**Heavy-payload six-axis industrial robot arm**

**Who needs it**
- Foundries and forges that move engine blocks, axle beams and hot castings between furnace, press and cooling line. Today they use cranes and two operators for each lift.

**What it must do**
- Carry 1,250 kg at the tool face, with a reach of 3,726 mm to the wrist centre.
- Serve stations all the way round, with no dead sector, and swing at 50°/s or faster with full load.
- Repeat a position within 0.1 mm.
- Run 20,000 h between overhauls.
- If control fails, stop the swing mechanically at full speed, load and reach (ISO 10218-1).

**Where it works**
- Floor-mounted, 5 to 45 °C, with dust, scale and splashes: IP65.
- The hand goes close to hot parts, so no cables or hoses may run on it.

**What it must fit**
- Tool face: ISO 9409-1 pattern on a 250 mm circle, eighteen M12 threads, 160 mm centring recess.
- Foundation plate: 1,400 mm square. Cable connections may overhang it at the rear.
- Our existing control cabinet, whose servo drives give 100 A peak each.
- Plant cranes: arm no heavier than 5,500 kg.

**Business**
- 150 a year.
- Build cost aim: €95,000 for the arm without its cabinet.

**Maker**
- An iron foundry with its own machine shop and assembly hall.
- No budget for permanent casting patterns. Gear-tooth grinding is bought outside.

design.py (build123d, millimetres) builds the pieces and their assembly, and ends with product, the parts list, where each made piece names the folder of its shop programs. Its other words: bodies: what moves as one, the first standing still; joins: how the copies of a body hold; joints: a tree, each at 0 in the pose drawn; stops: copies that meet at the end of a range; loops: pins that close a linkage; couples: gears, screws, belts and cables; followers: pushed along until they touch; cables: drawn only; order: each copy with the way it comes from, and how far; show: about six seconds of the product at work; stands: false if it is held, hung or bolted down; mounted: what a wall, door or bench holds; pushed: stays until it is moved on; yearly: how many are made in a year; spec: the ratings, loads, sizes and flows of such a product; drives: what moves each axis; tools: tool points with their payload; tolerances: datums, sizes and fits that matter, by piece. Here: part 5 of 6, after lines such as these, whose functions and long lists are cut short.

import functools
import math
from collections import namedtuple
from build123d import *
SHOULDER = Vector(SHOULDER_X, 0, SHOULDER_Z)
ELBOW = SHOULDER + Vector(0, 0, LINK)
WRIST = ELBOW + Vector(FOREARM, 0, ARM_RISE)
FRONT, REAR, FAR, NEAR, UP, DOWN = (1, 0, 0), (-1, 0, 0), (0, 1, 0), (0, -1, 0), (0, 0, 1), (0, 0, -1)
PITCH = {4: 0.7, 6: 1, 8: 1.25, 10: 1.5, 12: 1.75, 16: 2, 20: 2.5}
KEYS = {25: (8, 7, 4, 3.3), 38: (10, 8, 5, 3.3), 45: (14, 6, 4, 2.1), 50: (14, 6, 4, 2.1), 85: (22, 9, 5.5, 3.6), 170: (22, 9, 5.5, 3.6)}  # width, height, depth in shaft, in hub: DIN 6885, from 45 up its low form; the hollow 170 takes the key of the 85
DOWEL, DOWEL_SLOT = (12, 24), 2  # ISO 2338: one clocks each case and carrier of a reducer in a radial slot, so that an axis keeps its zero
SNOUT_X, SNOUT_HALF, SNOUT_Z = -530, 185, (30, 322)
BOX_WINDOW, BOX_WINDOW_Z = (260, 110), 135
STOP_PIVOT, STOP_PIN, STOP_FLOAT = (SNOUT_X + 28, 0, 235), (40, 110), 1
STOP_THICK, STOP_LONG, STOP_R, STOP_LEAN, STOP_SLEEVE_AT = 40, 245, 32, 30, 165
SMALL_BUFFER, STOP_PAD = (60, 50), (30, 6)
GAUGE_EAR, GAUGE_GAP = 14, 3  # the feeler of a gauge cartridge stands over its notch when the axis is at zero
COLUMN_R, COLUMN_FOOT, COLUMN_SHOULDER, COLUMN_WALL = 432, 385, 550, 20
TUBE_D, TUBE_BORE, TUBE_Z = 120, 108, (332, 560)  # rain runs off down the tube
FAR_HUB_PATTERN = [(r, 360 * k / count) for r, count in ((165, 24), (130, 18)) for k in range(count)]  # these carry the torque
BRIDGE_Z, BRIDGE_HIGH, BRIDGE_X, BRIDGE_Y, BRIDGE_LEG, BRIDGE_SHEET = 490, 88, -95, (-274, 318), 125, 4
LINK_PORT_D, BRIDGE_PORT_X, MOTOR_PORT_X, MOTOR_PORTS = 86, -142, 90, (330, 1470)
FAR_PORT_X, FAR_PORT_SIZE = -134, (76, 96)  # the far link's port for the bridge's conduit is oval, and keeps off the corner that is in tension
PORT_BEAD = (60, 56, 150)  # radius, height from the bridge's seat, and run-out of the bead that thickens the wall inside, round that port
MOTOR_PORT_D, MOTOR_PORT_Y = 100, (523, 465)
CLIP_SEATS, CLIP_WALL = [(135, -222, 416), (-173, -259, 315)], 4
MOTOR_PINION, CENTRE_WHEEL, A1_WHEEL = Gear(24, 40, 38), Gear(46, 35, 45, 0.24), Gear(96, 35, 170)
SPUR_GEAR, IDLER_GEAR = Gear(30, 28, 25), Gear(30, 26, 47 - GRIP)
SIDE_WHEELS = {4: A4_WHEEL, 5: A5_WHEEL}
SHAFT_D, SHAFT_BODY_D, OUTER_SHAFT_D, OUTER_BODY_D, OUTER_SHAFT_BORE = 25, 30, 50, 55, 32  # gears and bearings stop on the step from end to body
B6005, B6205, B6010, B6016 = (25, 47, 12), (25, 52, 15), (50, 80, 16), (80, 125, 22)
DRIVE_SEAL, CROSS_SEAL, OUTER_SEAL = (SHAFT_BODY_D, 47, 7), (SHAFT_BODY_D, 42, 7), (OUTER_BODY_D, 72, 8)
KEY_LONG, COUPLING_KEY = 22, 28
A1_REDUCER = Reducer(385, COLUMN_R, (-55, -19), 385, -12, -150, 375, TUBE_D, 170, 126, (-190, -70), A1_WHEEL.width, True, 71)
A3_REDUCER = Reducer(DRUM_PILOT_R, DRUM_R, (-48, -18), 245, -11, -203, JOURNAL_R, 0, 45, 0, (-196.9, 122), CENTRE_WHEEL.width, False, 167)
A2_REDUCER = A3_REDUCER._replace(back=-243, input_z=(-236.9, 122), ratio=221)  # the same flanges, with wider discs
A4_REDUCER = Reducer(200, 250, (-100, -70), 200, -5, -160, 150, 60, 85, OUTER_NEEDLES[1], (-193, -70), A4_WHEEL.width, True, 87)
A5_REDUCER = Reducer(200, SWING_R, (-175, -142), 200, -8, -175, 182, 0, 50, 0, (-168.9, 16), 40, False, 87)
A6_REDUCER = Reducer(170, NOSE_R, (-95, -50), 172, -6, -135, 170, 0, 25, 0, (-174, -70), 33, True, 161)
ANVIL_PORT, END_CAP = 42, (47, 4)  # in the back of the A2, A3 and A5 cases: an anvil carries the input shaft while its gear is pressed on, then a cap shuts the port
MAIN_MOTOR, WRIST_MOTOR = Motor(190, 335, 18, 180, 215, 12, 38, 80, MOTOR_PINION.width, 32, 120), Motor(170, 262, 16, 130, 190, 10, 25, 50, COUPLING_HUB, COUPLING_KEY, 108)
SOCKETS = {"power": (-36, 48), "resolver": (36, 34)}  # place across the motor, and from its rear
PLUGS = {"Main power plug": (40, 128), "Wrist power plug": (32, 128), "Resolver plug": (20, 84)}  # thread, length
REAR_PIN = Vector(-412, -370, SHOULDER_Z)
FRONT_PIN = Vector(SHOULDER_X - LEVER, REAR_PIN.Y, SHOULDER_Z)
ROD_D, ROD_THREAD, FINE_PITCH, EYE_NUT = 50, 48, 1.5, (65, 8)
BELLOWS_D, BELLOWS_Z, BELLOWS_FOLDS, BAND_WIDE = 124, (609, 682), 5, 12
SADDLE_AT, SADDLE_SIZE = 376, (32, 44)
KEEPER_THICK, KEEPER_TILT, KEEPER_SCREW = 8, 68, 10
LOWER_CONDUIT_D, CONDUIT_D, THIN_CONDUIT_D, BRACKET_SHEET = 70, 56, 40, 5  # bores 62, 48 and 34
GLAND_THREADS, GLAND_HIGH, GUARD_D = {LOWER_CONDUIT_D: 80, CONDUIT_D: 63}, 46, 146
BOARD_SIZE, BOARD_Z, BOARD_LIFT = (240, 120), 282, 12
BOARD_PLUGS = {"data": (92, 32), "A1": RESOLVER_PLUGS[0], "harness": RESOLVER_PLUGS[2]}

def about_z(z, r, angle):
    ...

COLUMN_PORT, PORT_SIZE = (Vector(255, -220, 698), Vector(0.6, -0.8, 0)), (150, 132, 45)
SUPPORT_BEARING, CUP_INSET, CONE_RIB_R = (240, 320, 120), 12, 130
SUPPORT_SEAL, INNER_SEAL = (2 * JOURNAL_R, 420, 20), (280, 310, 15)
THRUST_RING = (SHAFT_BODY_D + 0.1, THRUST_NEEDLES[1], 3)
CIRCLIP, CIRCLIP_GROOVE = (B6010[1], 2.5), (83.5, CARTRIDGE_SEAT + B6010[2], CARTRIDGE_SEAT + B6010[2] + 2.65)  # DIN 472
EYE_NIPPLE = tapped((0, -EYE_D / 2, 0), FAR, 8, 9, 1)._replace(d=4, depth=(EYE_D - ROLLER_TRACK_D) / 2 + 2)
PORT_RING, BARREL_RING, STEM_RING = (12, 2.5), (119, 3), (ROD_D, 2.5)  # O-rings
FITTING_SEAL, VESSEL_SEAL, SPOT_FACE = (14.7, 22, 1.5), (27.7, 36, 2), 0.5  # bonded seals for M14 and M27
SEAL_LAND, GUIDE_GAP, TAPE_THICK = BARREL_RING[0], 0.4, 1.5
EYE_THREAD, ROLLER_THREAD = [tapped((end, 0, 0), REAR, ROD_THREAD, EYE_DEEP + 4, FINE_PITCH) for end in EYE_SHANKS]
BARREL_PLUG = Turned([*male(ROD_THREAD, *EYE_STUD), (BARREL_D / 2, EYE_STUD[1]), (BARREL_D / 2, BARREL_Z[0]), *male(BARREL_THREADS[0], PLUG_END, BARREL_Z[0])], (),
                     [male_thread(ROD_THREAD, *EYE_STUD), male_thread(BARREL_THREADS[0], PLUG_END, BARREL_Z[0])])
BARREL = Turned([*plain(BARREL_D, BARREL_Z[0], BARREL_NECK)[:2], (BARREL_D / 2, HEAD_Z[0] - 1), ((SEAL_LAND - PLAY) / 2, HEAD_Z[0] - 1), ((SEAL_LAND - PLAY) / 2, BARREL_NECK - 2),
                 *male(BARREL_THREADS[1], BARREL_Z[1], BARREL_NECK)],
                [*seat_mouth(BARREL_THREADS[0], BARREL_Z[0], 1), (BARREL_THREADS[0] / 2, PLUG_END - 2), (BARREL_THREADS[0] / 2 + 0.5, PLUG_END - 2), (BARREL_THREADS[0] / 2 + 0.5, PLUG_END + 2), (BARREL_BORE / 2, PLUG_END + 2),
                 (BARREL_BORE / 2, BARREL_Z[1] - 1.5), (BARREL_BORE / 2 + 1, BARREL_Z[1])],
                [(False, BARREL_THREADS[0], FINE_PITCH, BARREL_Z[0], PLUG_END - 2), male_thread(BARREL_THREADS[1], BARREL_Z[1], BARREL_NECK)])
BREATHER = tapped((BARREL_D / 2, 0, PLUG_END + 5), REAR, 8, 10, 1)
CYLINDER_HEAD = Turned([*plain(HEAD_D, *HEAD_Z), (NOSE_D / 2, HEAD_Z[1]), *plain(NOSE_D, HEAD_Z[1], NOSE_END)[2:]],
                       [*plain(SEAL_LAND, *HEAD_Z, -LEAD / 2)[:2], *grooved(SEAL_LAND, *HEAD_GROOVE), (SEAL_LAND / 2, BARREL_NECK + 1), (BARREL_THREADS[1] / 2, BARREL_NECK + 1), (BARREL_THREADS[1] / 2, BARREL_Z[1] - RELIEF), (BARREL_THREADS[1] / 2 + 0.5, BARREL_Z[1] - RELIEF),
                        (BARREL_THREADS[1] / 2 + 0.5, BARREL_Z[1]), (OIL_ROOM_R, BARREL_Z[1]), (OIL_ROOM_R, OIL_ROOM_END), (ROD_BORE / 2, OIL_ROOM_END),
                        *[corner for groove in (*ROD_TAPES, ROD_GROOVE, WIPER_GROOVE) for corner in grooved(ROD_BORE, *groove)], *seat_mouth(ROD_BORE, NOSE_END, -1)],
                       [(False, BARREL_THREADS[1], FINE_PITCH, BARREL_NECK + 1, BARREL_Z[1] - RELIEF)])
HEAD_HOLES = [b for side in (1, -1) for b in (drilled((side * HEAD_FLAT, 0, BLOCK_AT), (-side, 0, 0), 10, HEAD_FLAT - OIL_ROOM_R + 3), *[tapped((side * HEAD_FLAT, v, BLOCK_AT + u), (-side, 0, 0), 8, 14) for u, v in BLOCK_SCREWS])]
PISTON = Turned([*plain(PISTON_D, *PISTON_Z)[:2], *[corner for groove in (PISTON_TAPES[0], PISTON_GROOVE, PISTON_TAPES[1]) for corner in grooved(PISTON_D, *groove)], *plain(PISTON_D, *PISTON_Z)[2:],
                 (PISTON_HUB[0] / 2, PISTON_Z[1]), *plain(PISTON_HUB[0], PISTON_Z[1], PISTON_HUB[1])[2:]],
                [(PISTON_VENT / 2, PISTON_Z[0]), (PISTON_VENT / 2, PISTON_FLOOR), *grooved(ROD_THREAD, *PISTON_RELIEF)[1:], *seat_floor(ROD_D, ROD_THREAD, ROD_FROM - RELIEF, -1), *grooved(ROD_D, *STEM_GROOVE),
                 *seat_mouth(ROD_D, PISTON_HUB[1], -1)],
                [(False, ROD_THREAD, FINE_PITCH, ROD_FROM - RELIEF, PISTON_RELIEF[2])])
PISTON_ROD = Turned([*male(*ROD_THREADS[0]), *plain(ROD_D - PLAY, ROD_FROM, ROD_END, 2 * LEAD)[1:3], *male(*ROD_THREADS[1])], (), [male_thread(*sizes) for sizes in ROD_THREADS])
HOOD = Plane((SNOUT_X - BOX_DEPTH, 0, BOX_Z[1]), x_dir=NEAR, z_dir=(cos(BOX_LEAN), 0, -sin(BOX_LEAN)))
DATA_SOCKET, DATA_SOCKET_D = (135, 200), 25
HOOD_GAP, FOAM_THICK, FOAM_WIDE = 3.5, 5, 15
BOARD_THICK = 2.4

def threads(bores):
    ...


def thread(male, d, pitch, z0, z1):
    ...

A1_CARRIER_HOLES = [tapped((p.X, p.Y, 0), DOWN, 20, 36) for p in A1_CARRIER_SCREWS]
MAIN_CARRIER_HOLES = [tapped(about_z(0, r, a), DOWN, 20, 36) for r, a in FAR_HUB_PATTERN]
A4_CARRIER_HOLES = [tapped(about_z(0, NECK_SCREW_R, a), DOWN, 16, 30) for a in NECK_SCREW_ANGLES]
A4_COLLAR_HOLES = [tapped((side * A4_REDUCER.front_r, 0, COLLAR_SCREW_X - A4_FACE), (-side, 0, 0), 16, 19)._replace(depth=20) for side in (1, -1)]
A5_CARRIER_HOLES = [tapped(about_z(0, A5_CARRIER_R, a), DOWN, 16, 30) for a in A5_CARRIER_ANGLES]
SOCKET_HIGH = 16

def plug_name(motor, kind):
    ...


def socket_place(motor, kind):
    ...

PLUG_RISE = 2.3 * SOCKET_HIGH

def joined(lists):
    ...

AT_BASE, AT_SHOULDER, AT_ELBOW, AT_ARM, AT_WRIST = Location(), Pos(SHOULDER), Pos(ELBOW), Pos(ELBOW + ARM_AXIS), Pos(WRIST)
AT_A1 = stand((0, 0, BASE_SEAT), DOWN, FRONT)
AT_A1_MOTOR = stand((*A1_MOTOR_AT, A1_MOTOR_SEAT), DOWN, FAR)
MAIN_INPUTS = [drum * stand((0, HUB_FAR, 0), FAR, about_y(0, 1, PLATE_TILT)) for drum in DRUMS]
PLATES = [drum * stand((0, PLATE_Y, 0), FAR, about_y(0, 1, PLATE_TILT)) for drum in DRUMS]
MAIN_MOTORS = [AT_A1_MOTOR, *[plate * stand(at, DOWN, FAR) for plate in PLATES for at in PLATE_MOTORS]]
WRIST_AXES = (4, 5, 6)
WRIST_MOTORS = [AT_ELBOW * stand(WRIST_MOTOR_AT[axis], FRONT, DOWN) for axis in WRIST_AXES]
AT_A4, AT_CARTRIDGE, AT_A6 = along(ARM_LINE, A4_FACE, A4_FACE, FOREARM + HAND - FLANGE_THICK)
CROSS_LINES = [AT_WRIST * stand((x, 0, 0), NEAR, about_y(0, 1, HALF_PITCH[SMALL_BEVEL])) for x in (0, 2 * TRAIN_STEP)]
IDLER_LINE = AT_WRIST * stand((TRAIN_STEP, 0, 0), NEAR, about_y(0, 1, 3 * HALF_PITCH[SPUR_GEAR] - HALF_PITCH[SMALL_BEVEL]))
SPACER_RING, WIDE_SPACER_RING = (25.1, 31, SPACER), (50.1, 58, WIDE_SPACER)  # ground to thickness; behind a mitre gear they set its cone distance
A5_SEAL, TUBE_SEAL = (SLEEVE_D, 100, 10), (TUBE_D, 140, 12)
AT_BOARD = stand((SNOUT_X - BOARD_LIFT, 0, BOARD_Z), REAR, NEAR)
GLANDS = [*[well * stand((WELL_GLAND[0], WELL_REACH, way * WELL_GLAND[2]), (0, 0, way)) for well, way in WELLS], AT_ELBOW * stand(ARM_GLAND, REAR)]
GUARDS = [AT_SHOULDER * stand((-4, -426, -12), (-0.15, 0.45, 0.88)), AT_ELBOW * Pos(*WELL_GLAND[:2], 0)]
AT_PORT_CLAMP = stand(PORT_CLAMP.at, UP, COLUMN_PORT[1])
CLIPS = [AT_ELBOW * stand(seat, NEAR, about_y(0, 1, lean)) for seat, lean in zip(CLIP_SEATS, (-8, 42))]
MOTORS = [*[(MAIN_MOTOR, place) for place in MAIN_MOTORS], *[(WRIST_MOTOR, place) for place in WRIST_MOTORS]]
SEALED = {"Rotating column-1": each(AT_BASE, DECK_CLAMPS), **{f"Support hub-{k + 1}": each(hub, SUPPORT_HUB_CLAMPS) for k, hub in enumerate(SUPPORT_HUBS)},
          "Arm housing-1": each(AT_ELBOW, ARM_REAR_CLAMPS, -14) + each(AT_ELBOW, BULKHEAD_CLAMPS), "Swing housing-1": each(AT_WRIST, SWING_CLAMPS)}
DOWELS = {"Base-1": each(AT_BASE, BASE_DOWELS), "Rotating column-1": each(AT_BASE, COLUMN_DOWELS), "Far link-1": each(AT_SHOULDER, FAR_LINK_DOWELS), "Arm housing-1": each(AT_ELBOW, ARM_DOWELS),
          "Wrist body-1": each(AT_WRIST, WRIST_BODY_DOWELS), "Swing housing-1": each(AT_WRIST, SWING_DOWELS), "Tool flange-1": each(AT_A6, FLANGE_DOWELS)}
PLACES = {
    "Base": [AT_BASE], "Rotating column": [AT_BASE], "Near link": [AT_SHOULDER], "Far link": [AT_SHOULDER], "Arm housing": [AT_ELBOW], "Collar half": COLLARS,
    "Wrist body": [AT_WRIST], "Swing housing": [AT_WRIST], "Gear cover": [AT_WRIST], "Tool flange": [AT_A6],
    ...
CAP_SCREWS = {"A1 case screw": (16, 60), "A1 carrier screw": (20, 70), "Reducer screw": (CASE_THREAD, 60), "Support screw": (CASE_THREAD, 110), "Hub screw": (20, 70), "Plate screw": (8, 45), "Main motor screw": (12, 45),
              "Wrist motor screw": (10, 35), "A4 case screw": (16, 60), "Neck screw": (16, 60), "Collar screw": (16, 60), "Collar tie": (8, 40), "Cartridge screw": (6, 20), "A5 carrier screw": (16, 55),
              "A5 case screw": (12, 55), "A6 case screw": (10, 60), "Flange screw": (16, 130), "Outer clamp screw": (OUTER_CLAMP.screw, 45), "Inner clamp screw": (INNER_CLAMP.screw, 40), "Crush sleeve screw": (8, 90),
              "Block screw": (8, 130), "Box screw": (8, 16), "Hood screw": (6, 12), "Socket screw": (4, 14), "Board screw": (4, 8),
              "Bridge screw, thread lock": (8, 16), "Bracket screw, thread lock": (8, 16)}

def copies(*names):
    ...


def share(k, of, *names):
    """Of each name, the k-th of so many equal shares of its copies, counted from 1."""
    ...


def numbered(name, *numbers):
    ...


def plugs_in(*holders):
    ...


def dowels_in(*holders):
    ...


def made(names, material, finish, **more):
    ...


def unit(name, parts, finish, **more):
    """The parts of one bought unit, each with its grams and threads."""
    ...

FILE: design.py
def reducer_unit(name, size, sizes, kg, finish, carrier_holes=(), case_holes=(), carrier_finish=None):
    sold_as = f"cycloidal reducer {size}, ratio {sizes.ratio}, with angular-contact main bearings and seals"
    return {**unit(sold_as, {f"{name} reducer case": (kg[0] * 1000, threads(case_holes))}, finish), **unit(sold_as, {f"{name} reducer input": (kg[2] * 1000, ())}, "steel"),
            **unit(sold_as, {f"{name} reducer carrier": (kg[1] * 1000, threads(carrier_holes))}, carrier_finish or finish)}


def motor_unit(name, rating, motor, kg):
    sockets = [{"male": True, "d": PLUGS[plug_name(motor, kind)][0], "pitch": 1.5, "from": tuple((socket_place(motor, kind) * Pos(0, 0, SOCKET_HIGH)).position), "to": tuple((socket_place(motor, kind) * Pos(0, 0, 2)).position)}
               for kind in SOCKETS]
    return unit(rating, {f"{name} motor stator": (kg[0] * 1000, sockets), f"{name} motor rotor": (kg[1] * 1000, ())}, BLACK)


def bearing_unit(name, size):
    return {f"{name} {ring} ring": {"bought": size, "material": "bearing steel 100Cr6", "finish": "steel"} for ring in ("inner", "outer")}


def part(name, material, finish, grams=None, *listed):
    return {"bought": name, "material": material, "finish": finish, **({"grams": grams} if grams else {}), **({"threads": list(listed)} if listed else {})}


def planned(shape, bores=()):
    return {"threads": [*[thread(*t) for t in shape.threads], *threads(bores)]}


ORANGE, BLACK, GREY = "#ee5a1c paint", "#161616 paint", "#83878a paint"
BRIGHT = ("Block screw", "Box screw", "Hood screw", "Socket screw", "Board screw", "Bridge screw, thread lock", "Bracket screw, thread lock")
PAINTED_OVER = ("A1 case screw", "Reducer screw", "Support screw", "Hub screw", "Neck screw", "Collar screw", "A5 carrier screw", "A5 case screw", "A6 case screw")
# Every gear runs in oil: A1 to A3, arm, neck, spur train and A6 mitre pair each have a room with its plugs, and a seal on each shaft that leaves it. The supports and the roller eye have grease nipples; the other bearings are sealed and greased for life.
# The drain hose from the A1 reducer to the base's plug is left out
# Flange faces get flat sealant, and threads that open into a gear room thread sealant. Cap screws from M10 up are of class 12.9 and tightened by torque.
PIECES = {
    **made(["Base"], "ductile iron", BLACK),
    **made(["Rotating column", "Near link", "Far link", "Arm housing", "Wrist body", "Swing housing", "Support flange", "Support hub"], "ductile iron", ORANGE),
    **made(["Collar half"], "aluminium A356", GREY),
    **made(["Gear cover"], "aluminium 6061-T6", ORANGE),
    **made(["Sleeve shim"], "steel DC01", "steel"),
    **made(["Motor plate", "Shaft cartridge", "Outer clamp ring"], "aluminium 6061-T6", "aluminium"),
    **made(["Motor pinion", "Centre wheel", "A1 wheel", "A4 wheel", "A5 wheel", "A6 gear", "Spur gear", "Idler gear", "Large mitre gear", "Small mitre gear"], "case-hardening steel 16MnCr5", "steel"),
    **made(["A4 drive shaft", "A5 drive shaft", "A6 drive shaft", "Inner wrist shaft", "Outer wrist shaft", "Cross shaft", "Idler pin", "Rear pin", "Front pin"], "alloy steel 42CrMo4", "steel"),
    **made(["Bearing sleeve", "Cable tube", "Inner clamp ring"], "steel C45", "steel"),
    **made(["Tool flange"], "alloy steel 42CrMo4", "blackened steel"),
    **made(["Barrel plug"], "alloy steel 42CrMo4", BLACK, **planned(BARREL_PLUG)),
    **made(["Barrel"], "alloy steel 42CrMo4", BLACK, **planned(BARREL, [BREATHER])),
    **made(["Cylinder head"], "steel C45", BLACK, **planned(CYLINDER_HEAD, HEAD_HOLES)),
    **made(["Piston"], "steel C45", "steel", **planned(PISTON)),
    **made(["Piston rod"], "alloy steel 42CrMo4", "chrome", **planned(PISTON_ROD)),
    **made(["Accumulator block"], "steel C45", BLACK), **made(["Stop lever"], "wear steel 450 HB", BLACK), **made(["Crush sleeve"], "structural steel S355", BLACK),
    **made(["Rear keeper", "Front keeper", "Connector box", "Box hood"], "mild steel S235", BLACK),
    **made(["Cable bridge", "Lower bracket", "Upper bracket", "Arm bracket"], "mild steel S235", "zinc steel"),
    **made(["Resolver board"], "FR4", "green plastic"),
    **reducer_unit("A1", "25 kNm, hollow shaft", A1_REDUCER, (108, 270, 9), ORANGE, A1_CARRIER_HOLES),
    **reducer_unit("A2", "55 kNm", A2_REDUCER, (82, 244, 5), ORANGE, MAIN_CARRIER_HOLES),
    **reducer_unit("A3", "45 kNm", A3_REDUCER, (72, 200, 4), ORANGE, MAIN_CARRIER_HOLES),

    **reducer_unit("A4", "12 kNm, hollow shaft", A4_REDUCER, (52, 77, 2.8), ORANGE, A4_CARRIER_HOLES, A4_COLLAR_HOLES),
    **reducer_unit("A5", "12 kNm", A5_REDUCER, (48, 87, 3), ORANGE, A5_CARRIER_HOLES),
    **reducer_unit("A6", "6 kNm", A6_REDUCER, (34, 42, 0.4), ORANGE, carrier_finish="blackened steel"),
    **motor_unit("Main", "AC servo motor 20 kW, 70 N m at 2800 rpm, 190 N m peak, 4000 rpm at most, with resolver and 24 V brake 150 N m", MAIN_MOTOR, (41, 14)),
    **motor_unit("Wrist", "AC servo motor 13 kW, 42 N m at 3000 rpm, 110 N m peak, with resolver and 24 V brake 60 N m", WRIST_MOTOR, (24, 8)),
    **bearing_unit("Support bearing", "pair of tapered roller bearings 32948, matched back to back with spacers, {} x {} x {}".format(*SUPPORT_BEARING)), **bearing_unit("Drive shaft bearing", "BEARING 6205"), **bearing_unit("Train bearing", "BEARING 6005"),
    **{piece: listed for name, number, size in (("Rear shaft bearing", 6005, B6005), ("Outer shaft bearing", 6010, B6010), ("A5 support bearing", 6016, B6016))
       for piece, listed in bearing_unit(name, "sealed deep-groove ball bearing {}-2RS, {} x {} x {}".format(number, *size)).items()},
    "Inner needle bearing": part("sealed drawn-cup needle bearing HK3016-2RS", "bearing steel 100Cr6", "steel", 31),
    "Outer needle bearing": part("drawn-cup needle bearing HK5520", "bearing steel 100Cr6", "steel", 94),
    "Thrust bearing": part("needle thrust bearing AXK3047 with two washers AS3047", "bearing steel 100Cr6", "steel", 27),
    "Circlip": {**part("circlip DIN 472 {} x {}".format(*CIRCLIP), "spring steel", "blackened steel"), "flexible": True},
    "Coupling hub": part("hub of a backlash-free jaw coupling, size 28, 160 N m, bore 25 with keyway", "steel", "blackened steel"),
    "Coupling spider": part("spider of a backlash-free jaw coupling, size 28, 98 Shore A", "TPU", "#c0281e plastic"),
    "Dowel": {"bought": "ISO2338 {}x{}".format(*DOWEL)},
    **{name: part("radial shaft seal {} x {} x {}".format(*size), "rubber FKM", "black rubber")
       for name, size in (("Support seal", SUPPORT_SEAL), ("Inner support seal", INNER_SEAL), ("Tube seal", TUBE_SEAL), ("A5 seal", A5_SEAL), ("Drive shaft seal", DRIVE_SEAL), ("Outer shaft seal", OUTER_SEAL), ("Cross shaft seal", CROSS_SEAL))},
    **{name: {"bought": "ORING {}x{}".format(*size), "material": "rubber NBR"} for name, size in (("Port seal", PORT_RING), ("Barrel seal", BARREL_RING), ("Stem seal", STEM_RING))},
    "Piston seal": part("hydraulic piston seal 105 x 89.5 x 6.3 with energiser, 400 bar", "TPU", "black rubber"), "Rod seal": part("hydraulic rod seal 50 x 60 x 7 with back-up ring, 400 bar", "TPU", "black rubber"),
    "Wiper": part("rod wiper 50 x 58", "TPU", "black rubber"),
    **{name: part(f"fabric guide tape {wide} x {TAPE_THICK}, cut to length", "phenolic laminate", "brown plastic") for name, wide in (("Piston guide", 8), ("Rod guide", 10))},
    "Bellows": part("tapered rod bellows, cuffs 100 and 50, 70 to 420 long", "rubber NBR", "black rubber"),
    "Bellows band": {**part(f"band clamp 104 x {BAND_WIDE}", "stainless steel 304", "zinc steel"), "flexible": True},
    **{name: part("parallel key DIN 6885 A {} x {} x {}".format(*KEYS[d][:2], long), "steel C45", "steel") for name, d, long in (("Key", SHAFT_D, KEY_LONG), ("Long key", SHAFT_D, COUPLING_KEY), ("Wide key", OUTER_SHAFT_D, KEY_LONG))},
    **{name: part("ground spacer ring {} x {} x {}".format(*size), "steel C45", "steel") for name, size in (("Spacer ring", SPACER_RING), ("Wide spacer ring", WIDE_SPACER_RING), ("Thrust ring", THRUST_RING))},
    "End cap": part("gearbox end cap {} x {}".format(*END_CAP), "rubber FKM", ORANGE, 14),
    "Sealing plug": part("serrated expander plug 9 x 10", "steel", "zinc steel", 4),
    "Edge seal": part(f"self-adhesive EPDM foam strip {FOAM_WIDE} x {FOAM_THICK}", "foam", "black rubber"),
    **{name: part(f"right-angle keyed {sold_as}, IP67", "zinc", "#a9adb0 paint", grams, thread(False, PLUGS[name][0], 1.5, 2, SOCKET_HIGH))
       for name, sold_as, grams in (("Main power plug", "power plug, 4 + 2 poles, 120 A", 620), ("Wrist power plug", "power plug, 4 + 2 poles, 70 A", 420), ("Resolver plug", "signal plug, 12 poles", 130))},
    **unit("hydraulic rod end with maintenance-free spherical plain bearing, hard chrome on PTFE fabric, sealed, 60 mm bore", {"Rod eye": (7300, threads([EYE_THREAD])), "Rod eye ring": (1000, ())}, BLACK),
    **unit("rod end with spherical roller bearing 22312, 60 x 130 x 46, and seals", {"Roller eye": (5700, threads([ROLLER_THREAD, EYE_NIPPLE])), "Roller eye ring": (2300, ())}, BLACK),
    "Eye nut": part(f"slotted round nut DIN 70852 M{ROD_THREAD} x {FINE_PITCH}", "steel", "blackened steel", 85, thread(False, ROD_THREAD, FINE_PITCH, 0, EYE_NUT[1])),
    "Accumulator": part("diaphragm accumulator 4 l, 350 bar, nitrogen", "steel", BLACK, 14500, thread(True, 27, 2, -16, 0)),
    "Saddle": part("rubber saddle pad {} x {}".format(*SADDLE_SIZE), "rubber NBR", "black rubber"),
    **{name: part("self-centring bonded seal {} x {} x {}, steel with NBR lip, 400 bar".format(*size), "steel", "zinc steel") for name, size in (("Fitting seal", FITTING_SEAL), ("Vessel seal", VESSEL_SEAL))},
    "Test coupling": part("test and filling coupling M14 x 1.5 with non-return valve, 400 bar", "steel", "zinc steel", 70, thread(True, 14, 1.5, -11, 0)),
    "Pressure gauge": part("pressure gauge 0 to 400 bar, M14 x 1.5", "stainless steel 304", "zinc steel", 180, thread(True, 14, 1.5, -11, 0)),
    **{name: part("screw plug M14 x 1.5" + seal, "steel", finish, 26, thread(True, 14, 1.5, -11, 0)) for name, seal, finish in (("Block plug", "", "blackened steel"), ("Link plug", " with bonded seal", "zinc steel"))},
    "Bursting disc": part("bursting disc plug M14 x 1.5, 350 bar", "stainless steel 316", "blackened steel", 40, thread(True, 14, 1.5, -11, 0)),
    "Grease nipple": part("grease nipple DIN 71412 M8 x 1", "steel", "zinc steel", 6, thread(True, 8, 1, -6, 0)),
    "Breather": part("sintered breather plug M8 x 1", "steel", "zinc steel", 30, thread(True, 8, 1, -6, 0)),
    "Oil plug": part("magnetic oil plug M20 x 1.5 with coated sealing thread", "steel", "zinc steel", 70, thread(True, 20, 1.5, -14, 0)),
    "Flush plug": part("socket plug DIN 906 M14 x 1.5 with coated sealing thread", "steel", ORANGE, 10, thread(True, 14, 1.5, -10, 0)),
    "Gauge cartridge": part("mastering gauge cartridge M12 with sprung feeler and cap", "steel", ORANGE, 40, thread(True, 12, PITCH[12], -GAUGE_EAR, 0)),
    "Buffer": part("polyurethane stop buffer 85 x 75 with M12 stud", "TPU", "white plastic", 520, thread(True, 12, PITCH[12], -17, 0)),
    "Small buffer": part("polyurethane stop buffer {} x {} with M12 stud".format(*SMALL_BUFFER), "TPU", "white plastic", 190, thread(True, 12, PITCH[12], -17, 0)),
    "Stop pad": part("polyurethane stop pad {} x {} with M8 stud".format(*STOP_PAD), "TPU", "#ee5a1c plastic", 12, thread(True, 8, PITCH[8], -9, 0)), "Stop pin": {"bought": "ISO2338 {}x{}".format(*STOP_PIN)},
    "Motor socket": part("heavy-duty modular motor socket, size 24B, keyed, with six 100 A contacts, brake module and earth contact", "aluminium A380", GREY, 450),
    "Data socket": part("keyed data socket M25, 17 poles, IP67", "zinc", "zinc steel", 90, thread(True, DATA_SOCKET_D, 1.5, -18, 0)),
    "Data socket nut": part("lock nut M25 x 1.5", "brass", "zinc steel", 20, thread(False, DATA_SOCKET_D, 1.5, 0, 8)),
    "Standoff": {"bought": f"STANDOFF M4x{BOARD_LIFT}"}, "Clinch nut": {"bought": "CLINCH M6"}, "Socket nut": {"bought": "ISO10511 M4", "finish": "zinc steel"},
    **{name: part(f"conduit gland M{d} x 1.5 with strain relief", "aluminium", "aluminium", 5 * d, thread(True, d, 1.5, -15, 0)) for name, d in zip(("Lower gland", "Conduit gland"), GLAND_THREADS.values())},
    **{name: part(f"lock nut M{d} x 1.5", "aluminium", "aluminium", d // 2, thread(False, d, 1.5, 0, 8)) for name, d in zip(("Lower gland nut", "Gland nut"), GLAND_THREADS.values())},
    **{name: part(f"split ball protector {GUARD_D}, for conduit {d}", "PA6", "black plastic", 600) for name, d in zip(("Lower wear guard", "Upper wear guard"), GLAND_THREADS)},
    **{name: part(f"conduit clip {d} with M8 stud", "aluminium", "aluminium", d, thread(True, 8, PITCH[8], -9, 0)) for name, d in (("Conduit clip", THIN_CONDUIT_D), ("Port clamp", LOWER_CONDUIT_D))},
    "Tube liner": part(f"push-in edge bush for a bore of {TUBE_BORE}", "PA6", "black plastic"),
    "Grommet": part(f"rubber sleeve grommet for a hole of {MOTOR_PORT_D}", "rubber NBR", "black rubber"),
    "Cover screw": {"bought": "ISO10642 M6x25", "finish": ORANGE}, "Sleeve screw": {"bought": "ISO10642 M6x20", "finish": "blackened steel"},
    "Keeper screw": {"bought": f"ISO4017 M{KEEPER_SCREW}x25", "finish": "zinc steel"}, "Earth screw": {"bought": "ISO4017 M8x12", "finish": "zinc steel"},
    **{name: {"bought": "ISO4762 M{}x{}".format(*size), "finish": ORANGE if name in PAINTED_OVER else "zinc steel" if name in BRIGHT else "blackened steel"} for name, size in CAP_SCREWS.items()},
}


# ---------------------------------------------------------------- what moves as one
def motor_fixings(k):
    """Main motors count from 1 to 5, wrist motors on to 8."""
    kind, number, count = ("Main", k, 5) if k <= 5 else ("Wrist", k - 5, 3)
    return [*share(number, count, f"{kind} motor stator", f"{kind} motor screw"), f"{kind} power plug-{number}", f"Resolver plug-{k}"]


def drum_fixings(k):
    return [f"A{k + 1} reducer case-1", f"End cap-{k}", *share(k, 2, "Reducer screw", "Support flange", "Support screw", "Support bearing outer ring", "Outer clamp ring", "Outer clamp screw", "Support seal", "Inner support seal"), f"Grease nipple-{k + 1}"]


def drive_spacers(axis):
    """Behind the pinion, and behind the coupling."""
    return numbered("Spacer ring", 2 * axis - 4, 2 * axis - 3)


PINIONS = {4: "Spur gear-1", 5: "Spur gear-2", 6: "A6 gear-1"}
ROTOR_BODIES = ("A1 rotor", "A2 upper rotor", "A2 lower rotor", "A3 upper rotor", "A3 lower rotor")
BODIES = {
    "base": [*copies("Base", "A1 reducer carrier", "A1 carrier screw", "Cable tube", "Connector box", "Box hood", "Stop pin", "Crush sleeve", "Crush sleeve screw"), *dowels_in("Base-1"), "Gauge cartridge-1"],
    "stop lever": ["Stop lever-1"],
    "column": [*copies("Rotating column", "A1 reducer case", "A1 case screw", "Tube seal", "Buffer", "Rear keeper", "Port clamp"), *motor_fixings(1), *drum_fixings(1),
               *numbered("Oil plug", 2, 4), *plugs_in("Rotating column-1"), *dowels_in("Rotating column-1"), "Small buffer-1", "Rear pin-1", "Rod eye ring-1", *copies("Keeper screw")[:2]],
    "links": [*copies("Lower wear guard", "Upper wear guard", "Near link", "Far link", "A2 reducer carrier", "A3 reducer carrier", "Support hub", "Support bearing inner ring", "Inner clamp ring", "Inner clamp screw", "Hub screw", "Motor plate", "Plate screw",
                      "Front keeper", "Cable bridge", "Bridge screw, thread lock", "Lower bracket", "Upper bracket", "Lower gland", "Lower gland nut", "Link plug", "Grommet"), *numbered("Gauge cartridge", 2, 3),
              *joined(motor_fixings(k) for k in (2, 3, 4, 5)), "Front pin-1", "Roller eye ring-1", *copies("Keeper screw")[2:],
              *copies("Bracket screw, thread lock")[:4], "Conduit gland-1", "Gland nut-1", *numbered("Oil plug", 5, 6, 7, 8), *plugs_in(*copies("Support hub")), *dowels_in("Far link-1")],
    "arm": [*copies("Arm housing", "Collar half", "Collar screw", "Collar tie", "A4 reducer case", "A4 case screw", "Drive shaft bearing outer ring", "Rear shaft bearing outer ring", "Drive shaft seal", "Arm bracket", "Conduit clip"), *drum_fixings(2),
            *joined(motor_fixings(k) for k in (6, 7, 8)), *copies("Bracket screw, thread lock")[4:], "Conduit gland-2", "Gland nut-2", *numbered("Oil plug", 9, 10), *plugs_in("Arm housing-1"), *dowels_in("Arm housing-1"),
            *numbered("Small buffer", 2, 3)],
    "wrist": [*copies("Wrist body", "A4 reducer carrier", "Neck screw", "Shaft cartridge", "Cartridge screw", "Outer shaft bearing outer ring", "A5 reducer carrier", "A5 carrier screw", "A5 support bearing outer ring",
                      "A5 seal", "Circlip", "Outer shaft seal", "Stop pad"), "Oil plug-3", "Gauge cartridge-4", *dowels_in("Wrist body-1")],
    "swing": [*copies("Swing housing", "A5 reducer case", "A5 case screw", "Gear cover", "Cover screw", "A5 support bearing inner ring", "Bearing sleeve", "Sleeve shim", "Sleeve screw", "Cross shaft seal", "Idler pin",
                      "A6 reducer case", "A6 case screw", "Flush plug"), "Gauge cartridge-5", "End cap-3",
              *copies("Train bearing outer ring")[:4], *share(3, 3, "Train bearing inner ring"), *plugs_in("Swing housing-1"), *dowels_in("Swing housing-1")],
    "flange": [*copies("Tool flange", "A6 reducer carrier", "Flange screw"), *dowels_in("Tool flange-1")],
    **{body: share(k + 1, 5, "Main motor rotor", "Motor pinion") for k, body in enumerate(ROTOR_BODIES)},
    "A1 input": copies("A1 reducer input", "A1 wheel"),
    **{f"A{k + 1} input": [f"A{k + 1} reducer input-1", f"Centre wheel-{k}"] for k in (1, 2)},
    **{f"A{axis} rotor": [*share(axis - 3, 3, "Wrist motor rotor", "Coupling hub", "Coupling spider", "Long key", "Drive shaft bearing inner ring", "Rear shaft bearing inner ring"), f"A{axis} drive shaft-1", PINIONS[axis], f"Key-{axis - 3}",
                          *drive_spacers(axis)] for axis in WRIST_AXES},
    "A4 input": copies("A4 reducer input", "A4 wheel", "Outer needle bearing"),
    "outer shaft": [*copies("Outer wrist shaft", "A5 wheel", "Inner needle bearing", "Outer shaft bearing inner ring"), *numbered("Wide key", 1, 2), "Wide spacer ring-1", "Large mitre gear-1"],
    "A5 input": ["A5 reducer input-1", "Wide spacer ring-2", "Wide key-3", "Large mitre gear-2"],
    "inner shaft": ["Inner wrist shaft-1", "A6 gear-2", "Small mitre gear-1", *copies("Thrust bearing", "Thrust ring"), *numbered("Key", 4, 5)],
    **{f"cross shaft {k}": [f"Cross shaft-{k}", f"Small mitre gear-{k + 1}", f"Spur gear-{k + 2}", f"Spacer ring-{k}", *share(k, 3, "Train bearing inner ring"), *numbered("Key", 4 + 2 * k, 5 + 2 * k)] for k in (1, 2)},
    "idler": ["Idler gear-1", *share(3, 3, "Train bearing outer ring")],
    "A6 input": ["A6 reducer input-1", "Spacer ring-3", "Key-10", "Small mitre gear-4"],
    "barrel": [*copies("Barrel", "Barrel plug", "Cylinder head", "Accumulator block", "Block screw", "Accumulator", "Test coupling", "Pressure gauge", "Block plug", "Bursting disc", "Breather",
                       "Rod seal", "Rod guide", "Wiper", "Bellows", "Bellows band", "Barrel seal", "Port seal", "Fitting seal", "Vessel seal", "Saddle"), "Rod eye-1", "Eye nut-1"],
    "rod": [*copies("Piston rod", "Piston", "Piston seal", "Piston guide", "Stem seal"), "Roller eye-1", "Eye nut-2", "Grease nipple-1"],
}
# Bearings, seals, caps, dowels, plugs and sheet fasteners are pressed. The gears on the A2, A3 and A5 inputs are warmed and pressed home over an anvil.
PRESSED = [
    ("Tube seal-1", "Rotating column-1"), ("Tube liner-1", "Cable tube-1"), ("A1 wheel-1", "A1 reducer input-1"), ("A4 wheel-1", "A4 reducer input-1"),
    *zip(copies("Motor pinion"), copies("Main motor rotor")), *zip(copies("Centre wheel"), copies("A2 reducer input", "A3 reducer input")),
    *zip(copies("Support bearing outer ring"), copies("Support flange")), *zip(copies("Support bearing inner ring"), copies("Support hub")), *zip(copies("Support seal"), copies("Support flange")),
    *zip(copies("Inner support seal"), copies("Outer clamp ring")), *zip(copies("End cap"), copies("A2 reducer case", "A3 reducer case", "A5 reducer case")),
    *zip(copies("Coupling hub")[::2], copies("Wrist motor rotor")), *[(ring, "Arm housing-1") for ring in copies("Rear shaft bearing outer ring", "Drive shaft seal")],
    *[(hub, f"A{axis} drive shaft-1") for axis in WRIST_AXES for hub in (PINIONS[axis], f"Coupling hub-{2 * axis - 6}", *share(axis - 3, 3, "Drive shaft bearing inner ring", "Rear shaft bearing inner ring"))],
    *[(hub, "Outer wrist shaft-1") for hub in ("Large mitre gear-1", *copies("A5 wheel", "Inner needle bearing", "Outer shaft bearing inner ring"))], ("Outer needle bearing-1", "A4 reducer input-1"),
    *[(ring, "Shaft cartridge-1") for ring in copies("Outer shaft bearing outer ring", "Outer shaft seal")], ("Large mitre gear-2", "A5 reducer input-1"),
    *[(hub, "Inner wrist shaft-1") for hub in ("A6 gear-2", "Small mitre gear-1")], ("Small mitre gear-4", "A6 reducer input-1"),
    *zip(copies("Cross shaft seal"), copies("Bearing sleeve")), *[(pin, holder) for holder in DOWELS for pin in dowels_in(holder)],
    *[(hub, f"Cross shaft-{k}") for k in (1, 2) for hub in (f"Small mitre gear-{k + 1}", f"Spur gear-{k + 2}", *share(k, 3, "Train bearing inner ring"))],
    *[(ring, f"Bearing sleeve-{k}") for k in (1, 2) for ring in share(k, 3, "Train bearing outer ring")],
    ("Idler pin-1", "Swing housing-1"), ("A5 seal-1", "Wrist body-1"),
    ("A5 support bearing outer ring-1", "Wrist body-1"),
    *[(ring, "Idler pin-1") for ring in share(3, 3, "Train bearing inner ring")], *[(ring, "Idler gear-1") for ring in share(3, 3, "Train bearing outer ring")],
    ("Rear pin-1", "Rotating column-1"), ("Rod eye ring-1", "Rear pin-1"), ("Stop pin-1", "Base-1"),
    ("Piston seal-1", "Piston-1"), ("Stem seal-1", "Piston-1"), ("Barrel seal-1", "Cylinder head-1"), ("Bellows-1", "Cylinder head-1"),  # seals that sit tight in their grooves, and a cuff that is stretched on
    *[(fastener, "Connector box-1") for fastener in copies("Standoff", "Clinch nut")], *[(plug, holder) for holder in SEALED for plug in plugs_in(holder)], *[(grommet, "Far link-1") for grommet in copies("Grommet")],
]
# The seats are bonded with retaining compound; the foam strips stick by their backing, and the saddles are glued to the barrel.
BONDED = [("Cable tube-1", "A1 reducer carrier-1"), *[(ring, "Arm housing-1") for ring in copies("Drive shaft bearing outer ring")], *[(strip, "Box hood-1") for strip in copies("Edge seal")],
          *[(saddle, "Barrel-1") for saddle in copies("Saddle")], ("A5 support bearing inner ring-1", "Bearing sleeve-1")]
CLAMPED = [("Bellows band-1", "Bellows-1")]


# ---------------------------------------------------------------- axes, gearing and drives
def hinge(name, on, at, axis, moves=None, span=None):
    return {"name": name, "type": "hinge", "on": on, "moves": moves or name, "at": tuple(at), "axis": axis, **({"range": span} if span else {})}


def mesh(follows, drive, ratio, *between, **more):
    return {"follows": follows, "drive": drive, "ratio": ratio, "between": list(between), **more}


def drive(joint, motor, k, torque, ratio, speed, **more):
    """The motor's lasting and peak torque through gearing of 90 % efficiency."""
    rated, peak = (round(0.9 * t * ratio, -2) for t in torque)
    return {"joint": joint, "by": [f"{motor} motor stator-{k}", f"{motor} motor rotor-{k}"], "rated": rated, "peak": peak, "speed": speed, "brake": True, **more}


A1_STAGE, MAIN_STAGE, WRIST_STAGES = A1_WHEEL.teeth / MOTOR_PINION.teeth, CENTRE_WHEEL.teeth / MOTOR_PINION.teeth, {axis: wheel.teeth / SPUR_GEAR.teeth for axis, wheel in SIDE_WHEELS.items()}
MAIN_TORQUE, TWIN_TORQUE, WRIST_TORQUE = (70, 180), (140, 360), (42, 110)  # the servo drives hold the main motors to 100 A
# The ranges are the controller's; A1, A2, A3 and A5 meet a stop about a degree past each end. A4 and A6 have no stop, as no cable passes them.
JOINTS = [
    hinge("A1", "base", (0, 0, COLUMN_FOOT), UP, "column", (-185, 185)), hinge("A2", "column", SHOULDER, FAR, "links", (-40, 100)), hinge("A3", "links", ELBOW, FAR, "arm", (-125, 75)),
    hinge("A4", "arm", AT_A4.position, FRONT, "wrist", (-350, 350)), hinge("A5", "wrist", WRIST, FAR, "swing", (-120, 120)), hinge("A6", "swing", AT_A6.position, FRONT, "flange", (-350, 350)),
    hinge("A1 input", "column", AT_A1.position, UP), hinge("A1 rotor", "column", AT_A1_MOTOR.position, UP),
    *[hinge(f"A{k + 2} input", "links", place.position, FAR) for k, place in enumerate(MAIN_INPUTS)], *[hinge(body, "links", place.position, FAR) for body, place in zip(ROTOR_BODIES[1:], MAIN_MOTORS[1:])],
    *[hinge(f"A{axis} rotor", "arm", place.position, FRONT) for axis, place in zip(WRIST_AXES, WRIST_MOTORS)], hinge("A4 input", "arm", AT_A4.position, FRONT),
    hinge("outer shaft", "wrist", AT_A4.position, FRONT), hinge("inner shaft", "arm", AT_A4.position, FRONT), hinge("A5 input", "wrist", WRIST, FAR),
    hinge("cross shaft 1", "swing", WRIST, FAR), hinge("idler", "swing", IDLER_LINE.position, FAR), hinge("cross shaft 2", "swing", CROSS_LINES[1].position, FAR), hinge("A6 input", "swing", AT_A6.position, FRONT),
    hinge("stop lever", "base", STOP_PIVOT, FRONT, span=(0, 2 * STOP_LEAN)), hinge("balancer swing", "column", REAR_PIN, FAR, "barrel"),
    {"name": "balancer stroke", "type": "slide", "on": "barrel", "moves": "rod", "at": tuple(FRONT_PIN), "axis": FRONT},
]
# The wrist is coupled: the A5 shaft turns with A4, and the A6 train with A4 and A5, which the controller makes up for. Each couple names its own axis only
COUPLES = [
    mesh("A1 input", "A1", A1_REDUCER.ratio, "A1 reducer input-1", "A1 reducer carrier-1", unit=True), mesh("A1 rotor", "A1 input", -A1_STAGE, "Motor pinion-1", "A1 wheel-1"),
    mesh("A2 input", "A2", -A2_REDUCER.ratio, "A2 reducer input-1", "A2 reducer carrier-1", unit=True), mesh("A3 input", "A3", A3_REDUCER.ratio, "A3 reducer input-1", "A3 reducer case-1", unit=True),
    *[mesh(body, f"{body[:2]} input", -MAIN_STAGE, f"Motor pinion-{k + 2}", f"Centre wheel-{k // 2 + 1}") for k, body in enumerate(ROTOR_BODIES[1:])],
    mesh("A4 input", "A4", -A4_REDUCER.ratio, "A4 reducer input-1", "A4 reducer carrier-1", unit=True), mesh("A4 rotor", "A4 input", -WRIST_STAGES[4], PINIONS[4], "A4 wheel-1"),
    mesh("A5 input", "A5", A5_REDUCER.ratio, "A5 reducer input-1", "A5 reducer case-1", unit=True), mesh("outer shaft", "A5 input", 1, "Large mitre gear-1", "Large mitre gear-2"),
    mesh("A5 rotor", "outer shaft", -WRIST_STAGES[5], PINIONS[5], "A5 wheel-1"),
    mesh("A6 input", "A6", -A6_REDUCER.ratio, "A6 reducer input-1", "A6 reducer carrier-1", unit=True), mesh("cross shaft 2", "A6 input", 1, "Small mitre gear-3", "Small mitre gear-4"),
    mesh("idler", "cross shaft 2", -1, "Idler gear-1", "Spur gear-4"), mesh("cross shaft 1", "idler", -1, "Spur gear-3", "Idler gear-1"),
    mesh("inner shaft", "cross shaft 1", -1, "Small mitre gear-1", "Small mitre gear-2"), mesh("A6 rotor", "inner shaft", -1, PINIONS[6], "A6 gear-2"),
]
DRIVES = [
    drive("A1", "Main", 1, MAIN_TORQUE, A1_REDUCER.ratio * A1_STAGE, 60),
    # Stretched level with the full load, A2 asks 86 kN m: the counterbalancer takes 34, and the rest is within the lasting torque of motors and reducer
    # Two motors drive A2 and two A3; each drive has the torque of both and names the first
    drive("A2", "Main", 2, TWIN_TORQUE, A2_REDUCER.ratio * MAIN_STAGE, 50), drive("A3", "Main", 4, TWIN_TORQUE, A3_REDUCER.ratio * MAIN_STAGE, 50),
    drive("A4", "Wrist", 1, WRIST_TORQUE, A4_REDUCER.ratio * WRIST_STAGES[4], 65), drive("A5", "Wrist", 2, WRIST_TORQUE, A5_REDUCER.ratio * WRIST_STAGES[5], 65, **{"with": "A4"}),
    drive("A6", "Wrist", 3, WRIST_TORQUE, A6_REDUCER.ratio, 100, **{"with": "A5"}),  # its motor turns with A4 too
]


# ---------------------------------------------------------------- order of assembly
def put(what, way=None, travel=0):
    what = [what] if isinstance(what, str) else what
    return {"put": what, **({"from": tuple(way), "travel": travel} if way else {})}


def group(name, *steps):
    return {"group": name, "steps": list(steps)}


def way_of(copy, axis="z_axis"):
    name, number = copy.rsplit("-", 1)
    return tuple(getattr(PLACES[name][int(number) - 1], axis).direction)


def screwed(names, travel=160):
    """Fasteners that come along their own axes, those of one way in one step."""
    ways = {}
    for copy in names:
        ways.setdefault(tuple(round(v, 4) + 0.0 for v in way_of(copy)), []).append(copy)
    return [put(alike, way, travel) for way, alike in ways.items()]


def round_the_neck(name):
    """Screws that are brought in from above and below, and then run in along the forearm."""
    above = [copy for copy, place in zip(copies(name), PLACES[name]) if place.position.Z > WRIST.Z - 1]
    return [{"put": half, "path": [(64, 0, 0), (0, 0, way * 300)]} for half, way in ((above, 1), ([copy for copy in copies(name) if copy not in above], -1))]


def keyed(*keys):
    return [put(key, way_of(key, "x_axis"), 15) for key in keys]


def both_rings(name, k):
    return [f"{name} inner ring-{k}", f"{name} outer ring-{k}"]


def whole_reducer(name):
    return [f"{name} reducer {piece}-1" for piece in ("case", "carrier", "input")]


def motor_steps(k, way, travel):
    stator, *screws, power, resolver = motor_fixings(k)
    hub = f"Motor pinion-{k}" if k <= 5 else f"Coupling hub-{2 * k - 11}"
    return [group(f"motor {k}", put([stator, stator.replace("stator", "rotor")]), put(hub, -Vector(way), 90)), put(f"@motor {k}", way, travel), *screwed(screws, 60), *screwed([power, resolver], 20)]


def drum_steps(k):
    axis = f"A{k + 1}"
    return [group(f"{axis} reducer", put(whole_reducer(axis)), put(f"Centre wheel-{k}", FAR, 50), put(f"End cap-{k}", NEAR, 20)), put(f"@{axis} reducer", FAR, 260), *screwed(share(k, 2, "Reducer screw")),
            group(f"support {k}", put(f"Support flange-{k}"), put(both_rings("Support bearing", k), FAR, 130), put(f"Outer clamp ring-{k}", FAR, 40), *screwed(share(k, 2, "Outer clamp screw"), 50),
                  put(f"Support hub-{k}", NEAR, 170), put(f"Inner clamp ring-{k}", FAR, 40), *screwed(share(k, 2, "Inner clamp screw"), 50), put(f"Inner support seal-{k}", FAR, 40),
                  put(f"Support seal-{k}", NEAR, 60), *screwed([*plugs_in(f"Support hub-{k}"), f"Grease nipple-{k + 1}"], 50)),
            put(f"@support {k}", NEAR, 220), *screwed(share(k, 2, "Support screw"))]


def far_hub_steps(k):
    count = len(FAR_HUB_PATTERN)
    return [*screwed(copies("Hub screw")[(k - 1) * count:k * count], 300), put(f"Motor plate-{k}", FAR, 200), *screwed(share(k, 2, "Plate screw") + numbered("Oil plug", 3 + 2 * k, 4 + 2 * k)),
            *motor_steps(2 * k, FAR, 220), *motor_steps(2 * k + 1, FAR, 220)]


def drive_shaft_steps(axis):
    """The shaft goes in from the front; its rear bearing and its half of the coupling follow through the motor's pilot."""
    k, (front_spacer, rear_spacer) = axis - 3, drive_spacers(axis)
    return [put(f"Drive shaft seal-{k}", FRONT, 200),
            group(f"A{axis} shaft", put(f"A{axis} drive shaft-1"), put(both_rings("Drive shaft bearing", k), FRONT, 60), put(front_spacer, FRONT, 40), *keyed(f"Key-{k}"), put(PINIONS[axis], FRONT, 50)),
            put(f"@A{axis} shaft", FRONT, 950), put(both_rings("Rear shaft bearing", k), REAR, 130), put(rear_spacer, REAR, 130),
            {"put": [f"Long key-{k}"], "path": [tuple(Vector(way_of(f"Long key-{k}", "x_axis")) * 8), (-120, 0, 0)]}, put(f"Coupling hub-{2 * k}", REAR, 130), put(f"Coupling spider-{k}", REAR, 100)]


def sleeve_steps(k):
    return [group(f"sleeve {k}", put(f"Bearing sleeve-{k}"), put(f"Sleeve shim-{k}", FAR, 110), put(f"Cross shaft seal-{k}", FAR, 30), put(both_rings("Train bearing", 2 * k - 1), FAR, 30), put(f"Cross shaft-{k}", NEAR, 160),
                  put(both_rings("Train bearing", 2 * k), NEAR, 60), put(f"Spacer ring-{k}", FAR, 40), *keyed(*numbered("Key", 4 + 2 * k, 5 + 2 * k)), put(f"Small mitre gear-{k + 1}", FAR, 50)),
            put(f"@sleeve {k}", NEAR, 200), *screwed(share(k, 2, "Sleeve screw"), 60), put(f"Spur gear-{k + 2}", NEAR, 50)]


NECK_DOWEL, A5_DOWEL = dowels_in("Wrist body-1")
WRIST_STEPS = [
    put("Wrist body-1"), *screwed(["Oil plug-3", "Gauge cartridge-4", NECK_DOWEL, *copies("Stop pad")], 30),
    group("cartridge", put("Shaft cartridge-1"), put("Outer shaft seal-1", REAR, 20),
          group("outer shaft", put("Outer wrist shaft-1"), put("Inner needle bearing-1", REAR, 25), put("Inner needle bearing-2", FRONT, 25), put(both_rings("Outer shaft bearing", 1), FRONT, 70)),
          put("@outer shaft", FRONT, 560), put("Circlip-1", FRONT, 50), put("Wide spacer ring-1", FRONT, 50), *keyed("Wide key-2"), put("Large mitre gear-1", FRONT, 50),
          group("inner shaft", put("Inner wrist shaft-1"), put("Thrust bearing-2", FRONT, 40), put("Thrust ring-2", FRONT, 40), *keyed("Key-5"), put("Small mitre gear-1", FRONT, 50)), put("@inner shaft", FRONT, 690)),
    put("@cartridge", REAR, 400), *screwed(copies("Cartridge screw"), 30),
    group("A4 reducer", put(whole_reducer("A4")), put("A4 wheel-1", REAR, 50), put("Outer needle bearing-1", REAR, 30)), put("@A4 reducer", REAR, 330), *round_the_neck("Neck screw"),
    *keyed("Wide key-1"), put("A5 wheel-1", REAR, 110), put("Thrust bearing-1", REAR, 40), put("Thrust ring-1", REAR, 40), *keyed("Key-4"), put("A6 gear-2", REAR, 70),
    put("A5 seal-1", NEAR, 60), put(both_rings("A5 support bearing", 1), NEAR, 40),
    group("swing housing", put("Swing housing-1"), *screwed(plugs_in("Swing housing-1") + dowels_in("Swing housing-1") + [*copies("Flush plug"), "Gauge cartridge-5"], 50)), put("@swing housing", FRONT, 450), put(A5_DOWEL, FAR, 170),
    group("A5 reducer", put(whole_reducer("A5")), put("Wide spacer ring-2", NEAR, 50), *keyed("Wide key-3"), put("Large mitre gear-2", NEAR, 50), put("End cap-3", FAR, 20)), put("@A5 reducer", FAR, 220), *screwed(copies("A5 carrier screw"), 60),
    *sleeve_steps(1), *screwed(copies("A5 case screw")), *sleeve_steps(2),  # the swing housing floats round the case until the sleeve has centred it in the support bearing
    group("idler", put("Idler gear-1"), put(both_rings("Train bearing", 5), NEAR, 40), put(both_rings("Train bearing", 6), NEAR, 30), put("Idler pin-1", FAR, 40)), put("@idler", NEAR, 80),
    put("Gear cover-1", NEAR, 20), *screwed(copies("Cover screw"), 40),
    group("A6 reducer", put(whole_reducer("A6")), group("flange", put("Tool flange-1"), *screwed(dowels_in("Tool flange-1"), 20)), put("@flange", FRONT, 40), *screwed(copies("Flange screw")),
          put("Spacer ring-3", REAR, 50), *keyed("Key-10"), put("Small mitre gear-4", REAR, 50)), put("@A6 reducer", FRONT, 120), *screwed(copies("A6 case screw")),
]
ARM_STEPS = [
    put("Arm housing-1"), *screwed(plugs_in("Arm housing-1") + dowels_in("Arm housing-1") + numbered("Oil plug", 9, 10) + numbered("Small buffer", 2, 3), 30),
    *drum_steps(2), *joined(drive_shaft_steps(axis) for axis in (6, 5, 4)),
    group("wrist", *WRIST_STEPS), put("@wrist", FRONT, 260), *round_the_neck("A4 case screw"),
    put("Collar half-1", NEAR, 300), put("Collar half-2", FAR, 300), *screwed(copies("Collar tie", "Collar screw"), 220), *joined(motor_steps(k, REAR, 130) for k in (6, 7, 8)), *screwed(copies("Conduit clip"), 20),
]

BALANCER_STEPS = [
    put("Barrel-1"), group("rod", put("Piston-1"), put("Stem seal-1", FRONT, 15), put("Piston rod-1", FRONT, 60), put("Piston seal-1", REAR, 30), {"put": copies("Piston guide"), "in_place": "wound"}), put("@rod", FRONT, 410),
    group("head", put("Cylinder head-1"), {"put": copies("Rod guide"), "in_place": "wound"}, put("Rod seal-1", FRONT, 30), put("Wiper-1", FRONT, 15), put("Barrel seal-1", REAR, 15)), put("@head", FRONT, 300),
    put("Bellows-1", FRONT, 150), put("Bellows band-1", FRONT, 150), put("Barrel plug-1", REAR, 40),
    *[put(what, way, 60) for k, eye, way in ((1, "Rod eye", REAR), (2, "Roller eye", FRONT)) for what in (f"Eye nut-{k}", copies(eye, f"{eye} ring"))], put("Saddle-1", UP, 20), put("Saddle-2", DOWN, 20),
    *screwed([*copies("Breather", "Port seal"), "Grease nipple-1"], 20), *screwed(copies("Accumulator block"), 20), *screwed(copies("Block screw")), *screwed(copies("Fitting seal", "Vessel seal"), 10),
    *screwed(copies("Accumulator", "Test coupling", "Pressure gauge", "Bursting disc", "Block plug"), 30),
]
ORDER = [
    group("pedestal", put("Rotating column-1"), *screwed(dowels_in("Rotating column-1"), 20),
          group("A1 reducer", put(whole_reducer("A1")), put("Cable tube-1", UP, 220), put("A1 wheel-1", UP, 110)), put("@A1 reducer", DOWN, 220), *screwed(copies("A1 case screw")),
          group("base", put("Base-1"), *screwed([*dowels_in("Base-1"), "Gauge cartridge-1", *copies("Crush sleeve")], 40), *screwed(copies("Crush sleeve screw"), 100),
                put("Stop lever-1", way_of("Stop lever-1", "x_axis"), 200), put("Stop pin-1", REAR, 120)),
          put("@base", DOWN, 160), *screwed(copies("A1 carrier screw"), 100)),
    put("@pedestal"), put("Tube seal-1", UP, 620), put("Tube liner-1", UP, 620), put("Port clamp-1", UP, 12), *screwed(plugs_in("Rotating column-1"), 30), *screwed(numbered("Oil plug", 1, 2, 4) + [*copies("Buffer", "Earth screw"), "Small buffer-1"], 40), *motor_steps(1, UP, 680), *drum_steps(1),
    group("far link", put("Far link-1"), *screwed([*dowels_in("Far link-1"), "Link plug-1", *numbered("Gauge cartridge", 2, 3)], 30)), put("@far link", FAR, 250), *far_hub_steps(1), *screwed(copies("Grommet"), 45),
    group("arm", *ARM_STEPS), put("@arm", NEAR, 300), *far_hub_steps(2),
    put("Near link-1", NEAR, 200), *screwed(copies("Hub screw")[2 * len(FAR_HUB_PATTERN):], 300),
    put("Cable bridge-1", REAR, 300), *screwed(copies("Bridge screw, thread lock"), 30),
    *[group(bracket, put(f"{bracket}-1"), *screwed([gland], 20), put(nut, -Vector(way_of(nut)), 15))
      for bracket, gland, nut in (("Lower bracket", "Lower gland-1", "Lower gland nut-1"), ("Upper bracket", "Conduit gland-1", "Gland nut-1"), ("Arm bracket", "Conduit gland-2", "Gland nut-2"))],
    *[put(f"@{bracket}", NEAR, 260) for bracket in ("Lower bracket", "Upper bracket", "Arm bracket")], *screwed(copies("Bracket screw, thread lock"), 260), put(copies("Lower wear guard", "Upper wear guard"), NEAR, 200),
    group("balancer", *BALANCER_STEPS), {"put": ["@balancer"], "turn": {"at": tuple(FRONT_PIN), "axis": UP, "angle": 3}, "path": [(-200, 0, 0), (0, -250, 0)]},
    put(copies("Rear pin", "Front pin"), NEAR, 200), put(copies("Rear keeper", "Front keeper"), NEAR, 30), *screwed(copies("Keeper screw"), 30),
    group("box", put("Connector box-1"), put(copies("Standoff"), FRONT, 20), *screwed(copies("Clinch nut"), 10), put("Resolver board-1", REAR, 20), *screwed(copies("Board screw"), 260)),
    put("@box", REAR, 50), *screwed(copies("Box screw"), 25),
    group("hood", put("Box hood-1"), put("Edge seal-1", FAR, 10), put("Edge seal-2", NEAR, 10), *screwed(copies("Motor socket", "Data socket"), 30), *screwed(copies("Socket screw", "Socket nut"), 20), put("Data socket nut-1", HOOD.z_dir, 20)),
    put("@hood", REAR, 280), *screwed(copies("Hood screw"), 20),
]


# ---------------------------------------------------------------- cables
def cable(d, *points):
    return {"d": d, "finish": "black rubber", "through": [[body, tuple(Vector(at)), tuple(Vector(way).normalized())] for body, at, way in points]}


def on(body, frame, at, way):
    """A point of a cable and its heading, given in a piece's frame."""
    return body, (frame * Pos(at)).position, (frame * Pos(way)).position - frame.position


def into_plug(body, kind, k):
    name = plug_name(MOTORS[k - 1][0], kind)
    return on(body, MOTORS[k - 1][1] * socket_place(MOTORS[k - 1][0], kind), (PLUGS[name][1], 0, PLUG_RISE), REAR)


def off_board(name):
    return on("base", AT_BOARD, (*BOARD_PLUGS[name], BOARD_THICK + 9), UP)


def up_the_tube(angle, top):
    """As a ring of cables through the box's window and the base, and straight up the hollow A1 to this height in the column."""
    x, y, _ = about_z(0, TUBE_LANES_R, angle)
    z = BOX_WINDOW_Z - x
    return [("base", (SNOUT_X, 2.5 * y, z), FRONT), ("base", (-110, y, z), FRONT), ("base", (x, y, BOX_WINDOW_Z + 110), UP), ("column", (x, y, top), UP)]


def into_conduit(angle, side, rise):
    """Up the hollow A1, over an arch, and down to the clamp in the column's port."""
    (port, way), top = COLUMN_PORT, about_z(TWIST_TOP, TUBE_LANES_R, angle)
    across = Vector(-way.Y, way.X, 0) * side
    fall = port + across + way * (rise - 135) + Vector(0, 0, 105)
    span = Vector(fall.X - top.X, fall.Y - top.Y, 0)
    return [*up_the_tube(angle, TWIST_TOP), ("column", top + span / 2 + Vector(0, 0, span.length / 2), span), ("column", fall, DOWN), ("column", port - way * 30 + across + Vector(0, 0, rise), way)]


def link_motor_cable(k, kind):
    """From the crossing's end in the far link, out of a port, and along the motors."""
    hub, plug = k // 2 - 1, into_plug("links", kind, k)
    way, plate = (1, -1)[hub], PLATES[hub]
    along_row = way * (plate.inverse() * Pos(plug[1])).position.X
    spread, (aside, heading) = (2 * (along_row < 0) + (kind == "resolver") - 1.5) * 13, PORT_EXITS[hub]
    port = Vector(MOTOR_PORT_X + spread, MOTOR_PORT_Y[hub], MOTOR_PORTS[hub]) + aside
    inside = [((-48, 465, BRIDGE_Z + 6 + spread), (1, 0, -0.2))] if hub == 0 else [((-135 + spread, 460, 585), UP), ((MOTOR_PORT_X + spread, 408, 1300), UP)]
    beside = [(max(190, along_row + 85), 154 + spread, 114), *([(along_row + 85, 148 + spread / 2, 110)] if along_row < 0 else [])]
    return cable(MAIN_LEADS[kind], CROSSING[-1], *[on("links", AT_SHOULDER, *point) for point in (*inside, (port, heading))], *[on("links", plate, (way * u, v, w), (-way, 0, 0)) for u, v, w in beside], plug)


def wrist_motor_cable(k, kind):
    plug, drop = into_plug("arm", kind, k), 14 * (k - 6) + 7 * (kind == "resolver")
    y = plug[1].Y
    under = [on("arm", AT_ELBOW, (-250, y - 70, 196 - drop), FAR)] if y > -150 else []
    return cable(WRIST_LEADS[kind], THIN_CONDUIT[-1], on("arm", AT_ELBOW, (-238, -272, 240 - drop / 2), (-0.55, 0.35, -0.75)), *under, plug)


MAIN_LEADS, WRIST_LEADS, DATA_D = {"power": 20, "resolver": 7}, {"power": 14, "resolver": 7}, 19
TUBE_LANES_R, TWIST_TOP = 37, 800
PORT_EXITS = [((0, 0, 6), (0.2, 0.8, -0.7)), ((-4, 0, -7), (-0.45, 0.75, 0.7))]  # off each grommet's middle, and heading
LOWER_CONDUIT = [*[on("column", AT_PORT_CLAMP, (x, 0, LOWER_CONDUIT_D / 2 + CLIP_WALL), FRONT) for x in (-15, 15)], ("column", (352, -350, 640), (0.66, -0.61, -0.44)), ("column", (507, -460, 636), (0.81, -0.42, 0.41)),
                 ("column", (630, -486, 780), (0.37, 0.19, 0.91)),
                 on("links", GUARDS[0], (0, 0, 0), UP), *[on("links", GLANDS[0], (0, 0, z), UP) for z in (-15, GLAND_HIGH)]]
CONDUIT = [on("links", GLANDS[0], (0, 0, GLAND_HIGH), UP), on("links", GLANDS[1], (0, 0, GLAND_HIGH), DOWN), *[on("links", GUARDS[1], (0, 0, z), UP) for z in (0, 40)],
           ("arm", (680, -405, 2950), (0.56, 0.08, 1)), ("arm", (810, -358, 3056), (1, 0.3, 0.25)), on("arm", GLANDS[2], (0, 0, GLAND_HIGH), DOWN), on("arm", GLANDS[2], (0, 0, -15), DOWN)]
CROSSING = [on("links", AT_SHOULDER, at, way) for at, way in (((20, -416, 236), (-0.4, -0.1, 1)), ((-88, -407, 412), (-0.5, 0.42, 0.75)), ((BRIDGE_PORT_X - 4, -288, BRIDGE_Z + 4), (-0.14, 1, 0.2)), ((BRIDGE_PORT_X - 6, -170, BRIDGE_Z + 8), FAR),
                                                            ((FAR_PORT_X, 300, BRIDGE_Z), FAR), ((FAR_PORT_X, BRIDGE_Y[1] + PORT_BEAD[1] + 2, BRIDGE_Z), FAR))]
THIN_CONDUIT = [on("arm", AT_ELBOW, (330, -305, 340), (-1, 0.45, 0.55)), on("arm", CLIPS[0], (0, 0, THIN_CONDUIT_D / 2 + CLIP_WALL), REAR), on("arm", AT_ELBOW, (-25, -276, 402), (-1, -0.08, -0.28)),
                *[on("arm", CLIPS[1], (x, 0, THIN_CONDUIT_D / 2 + CLIP_WALL), REAR) for x in (0, -25)]]
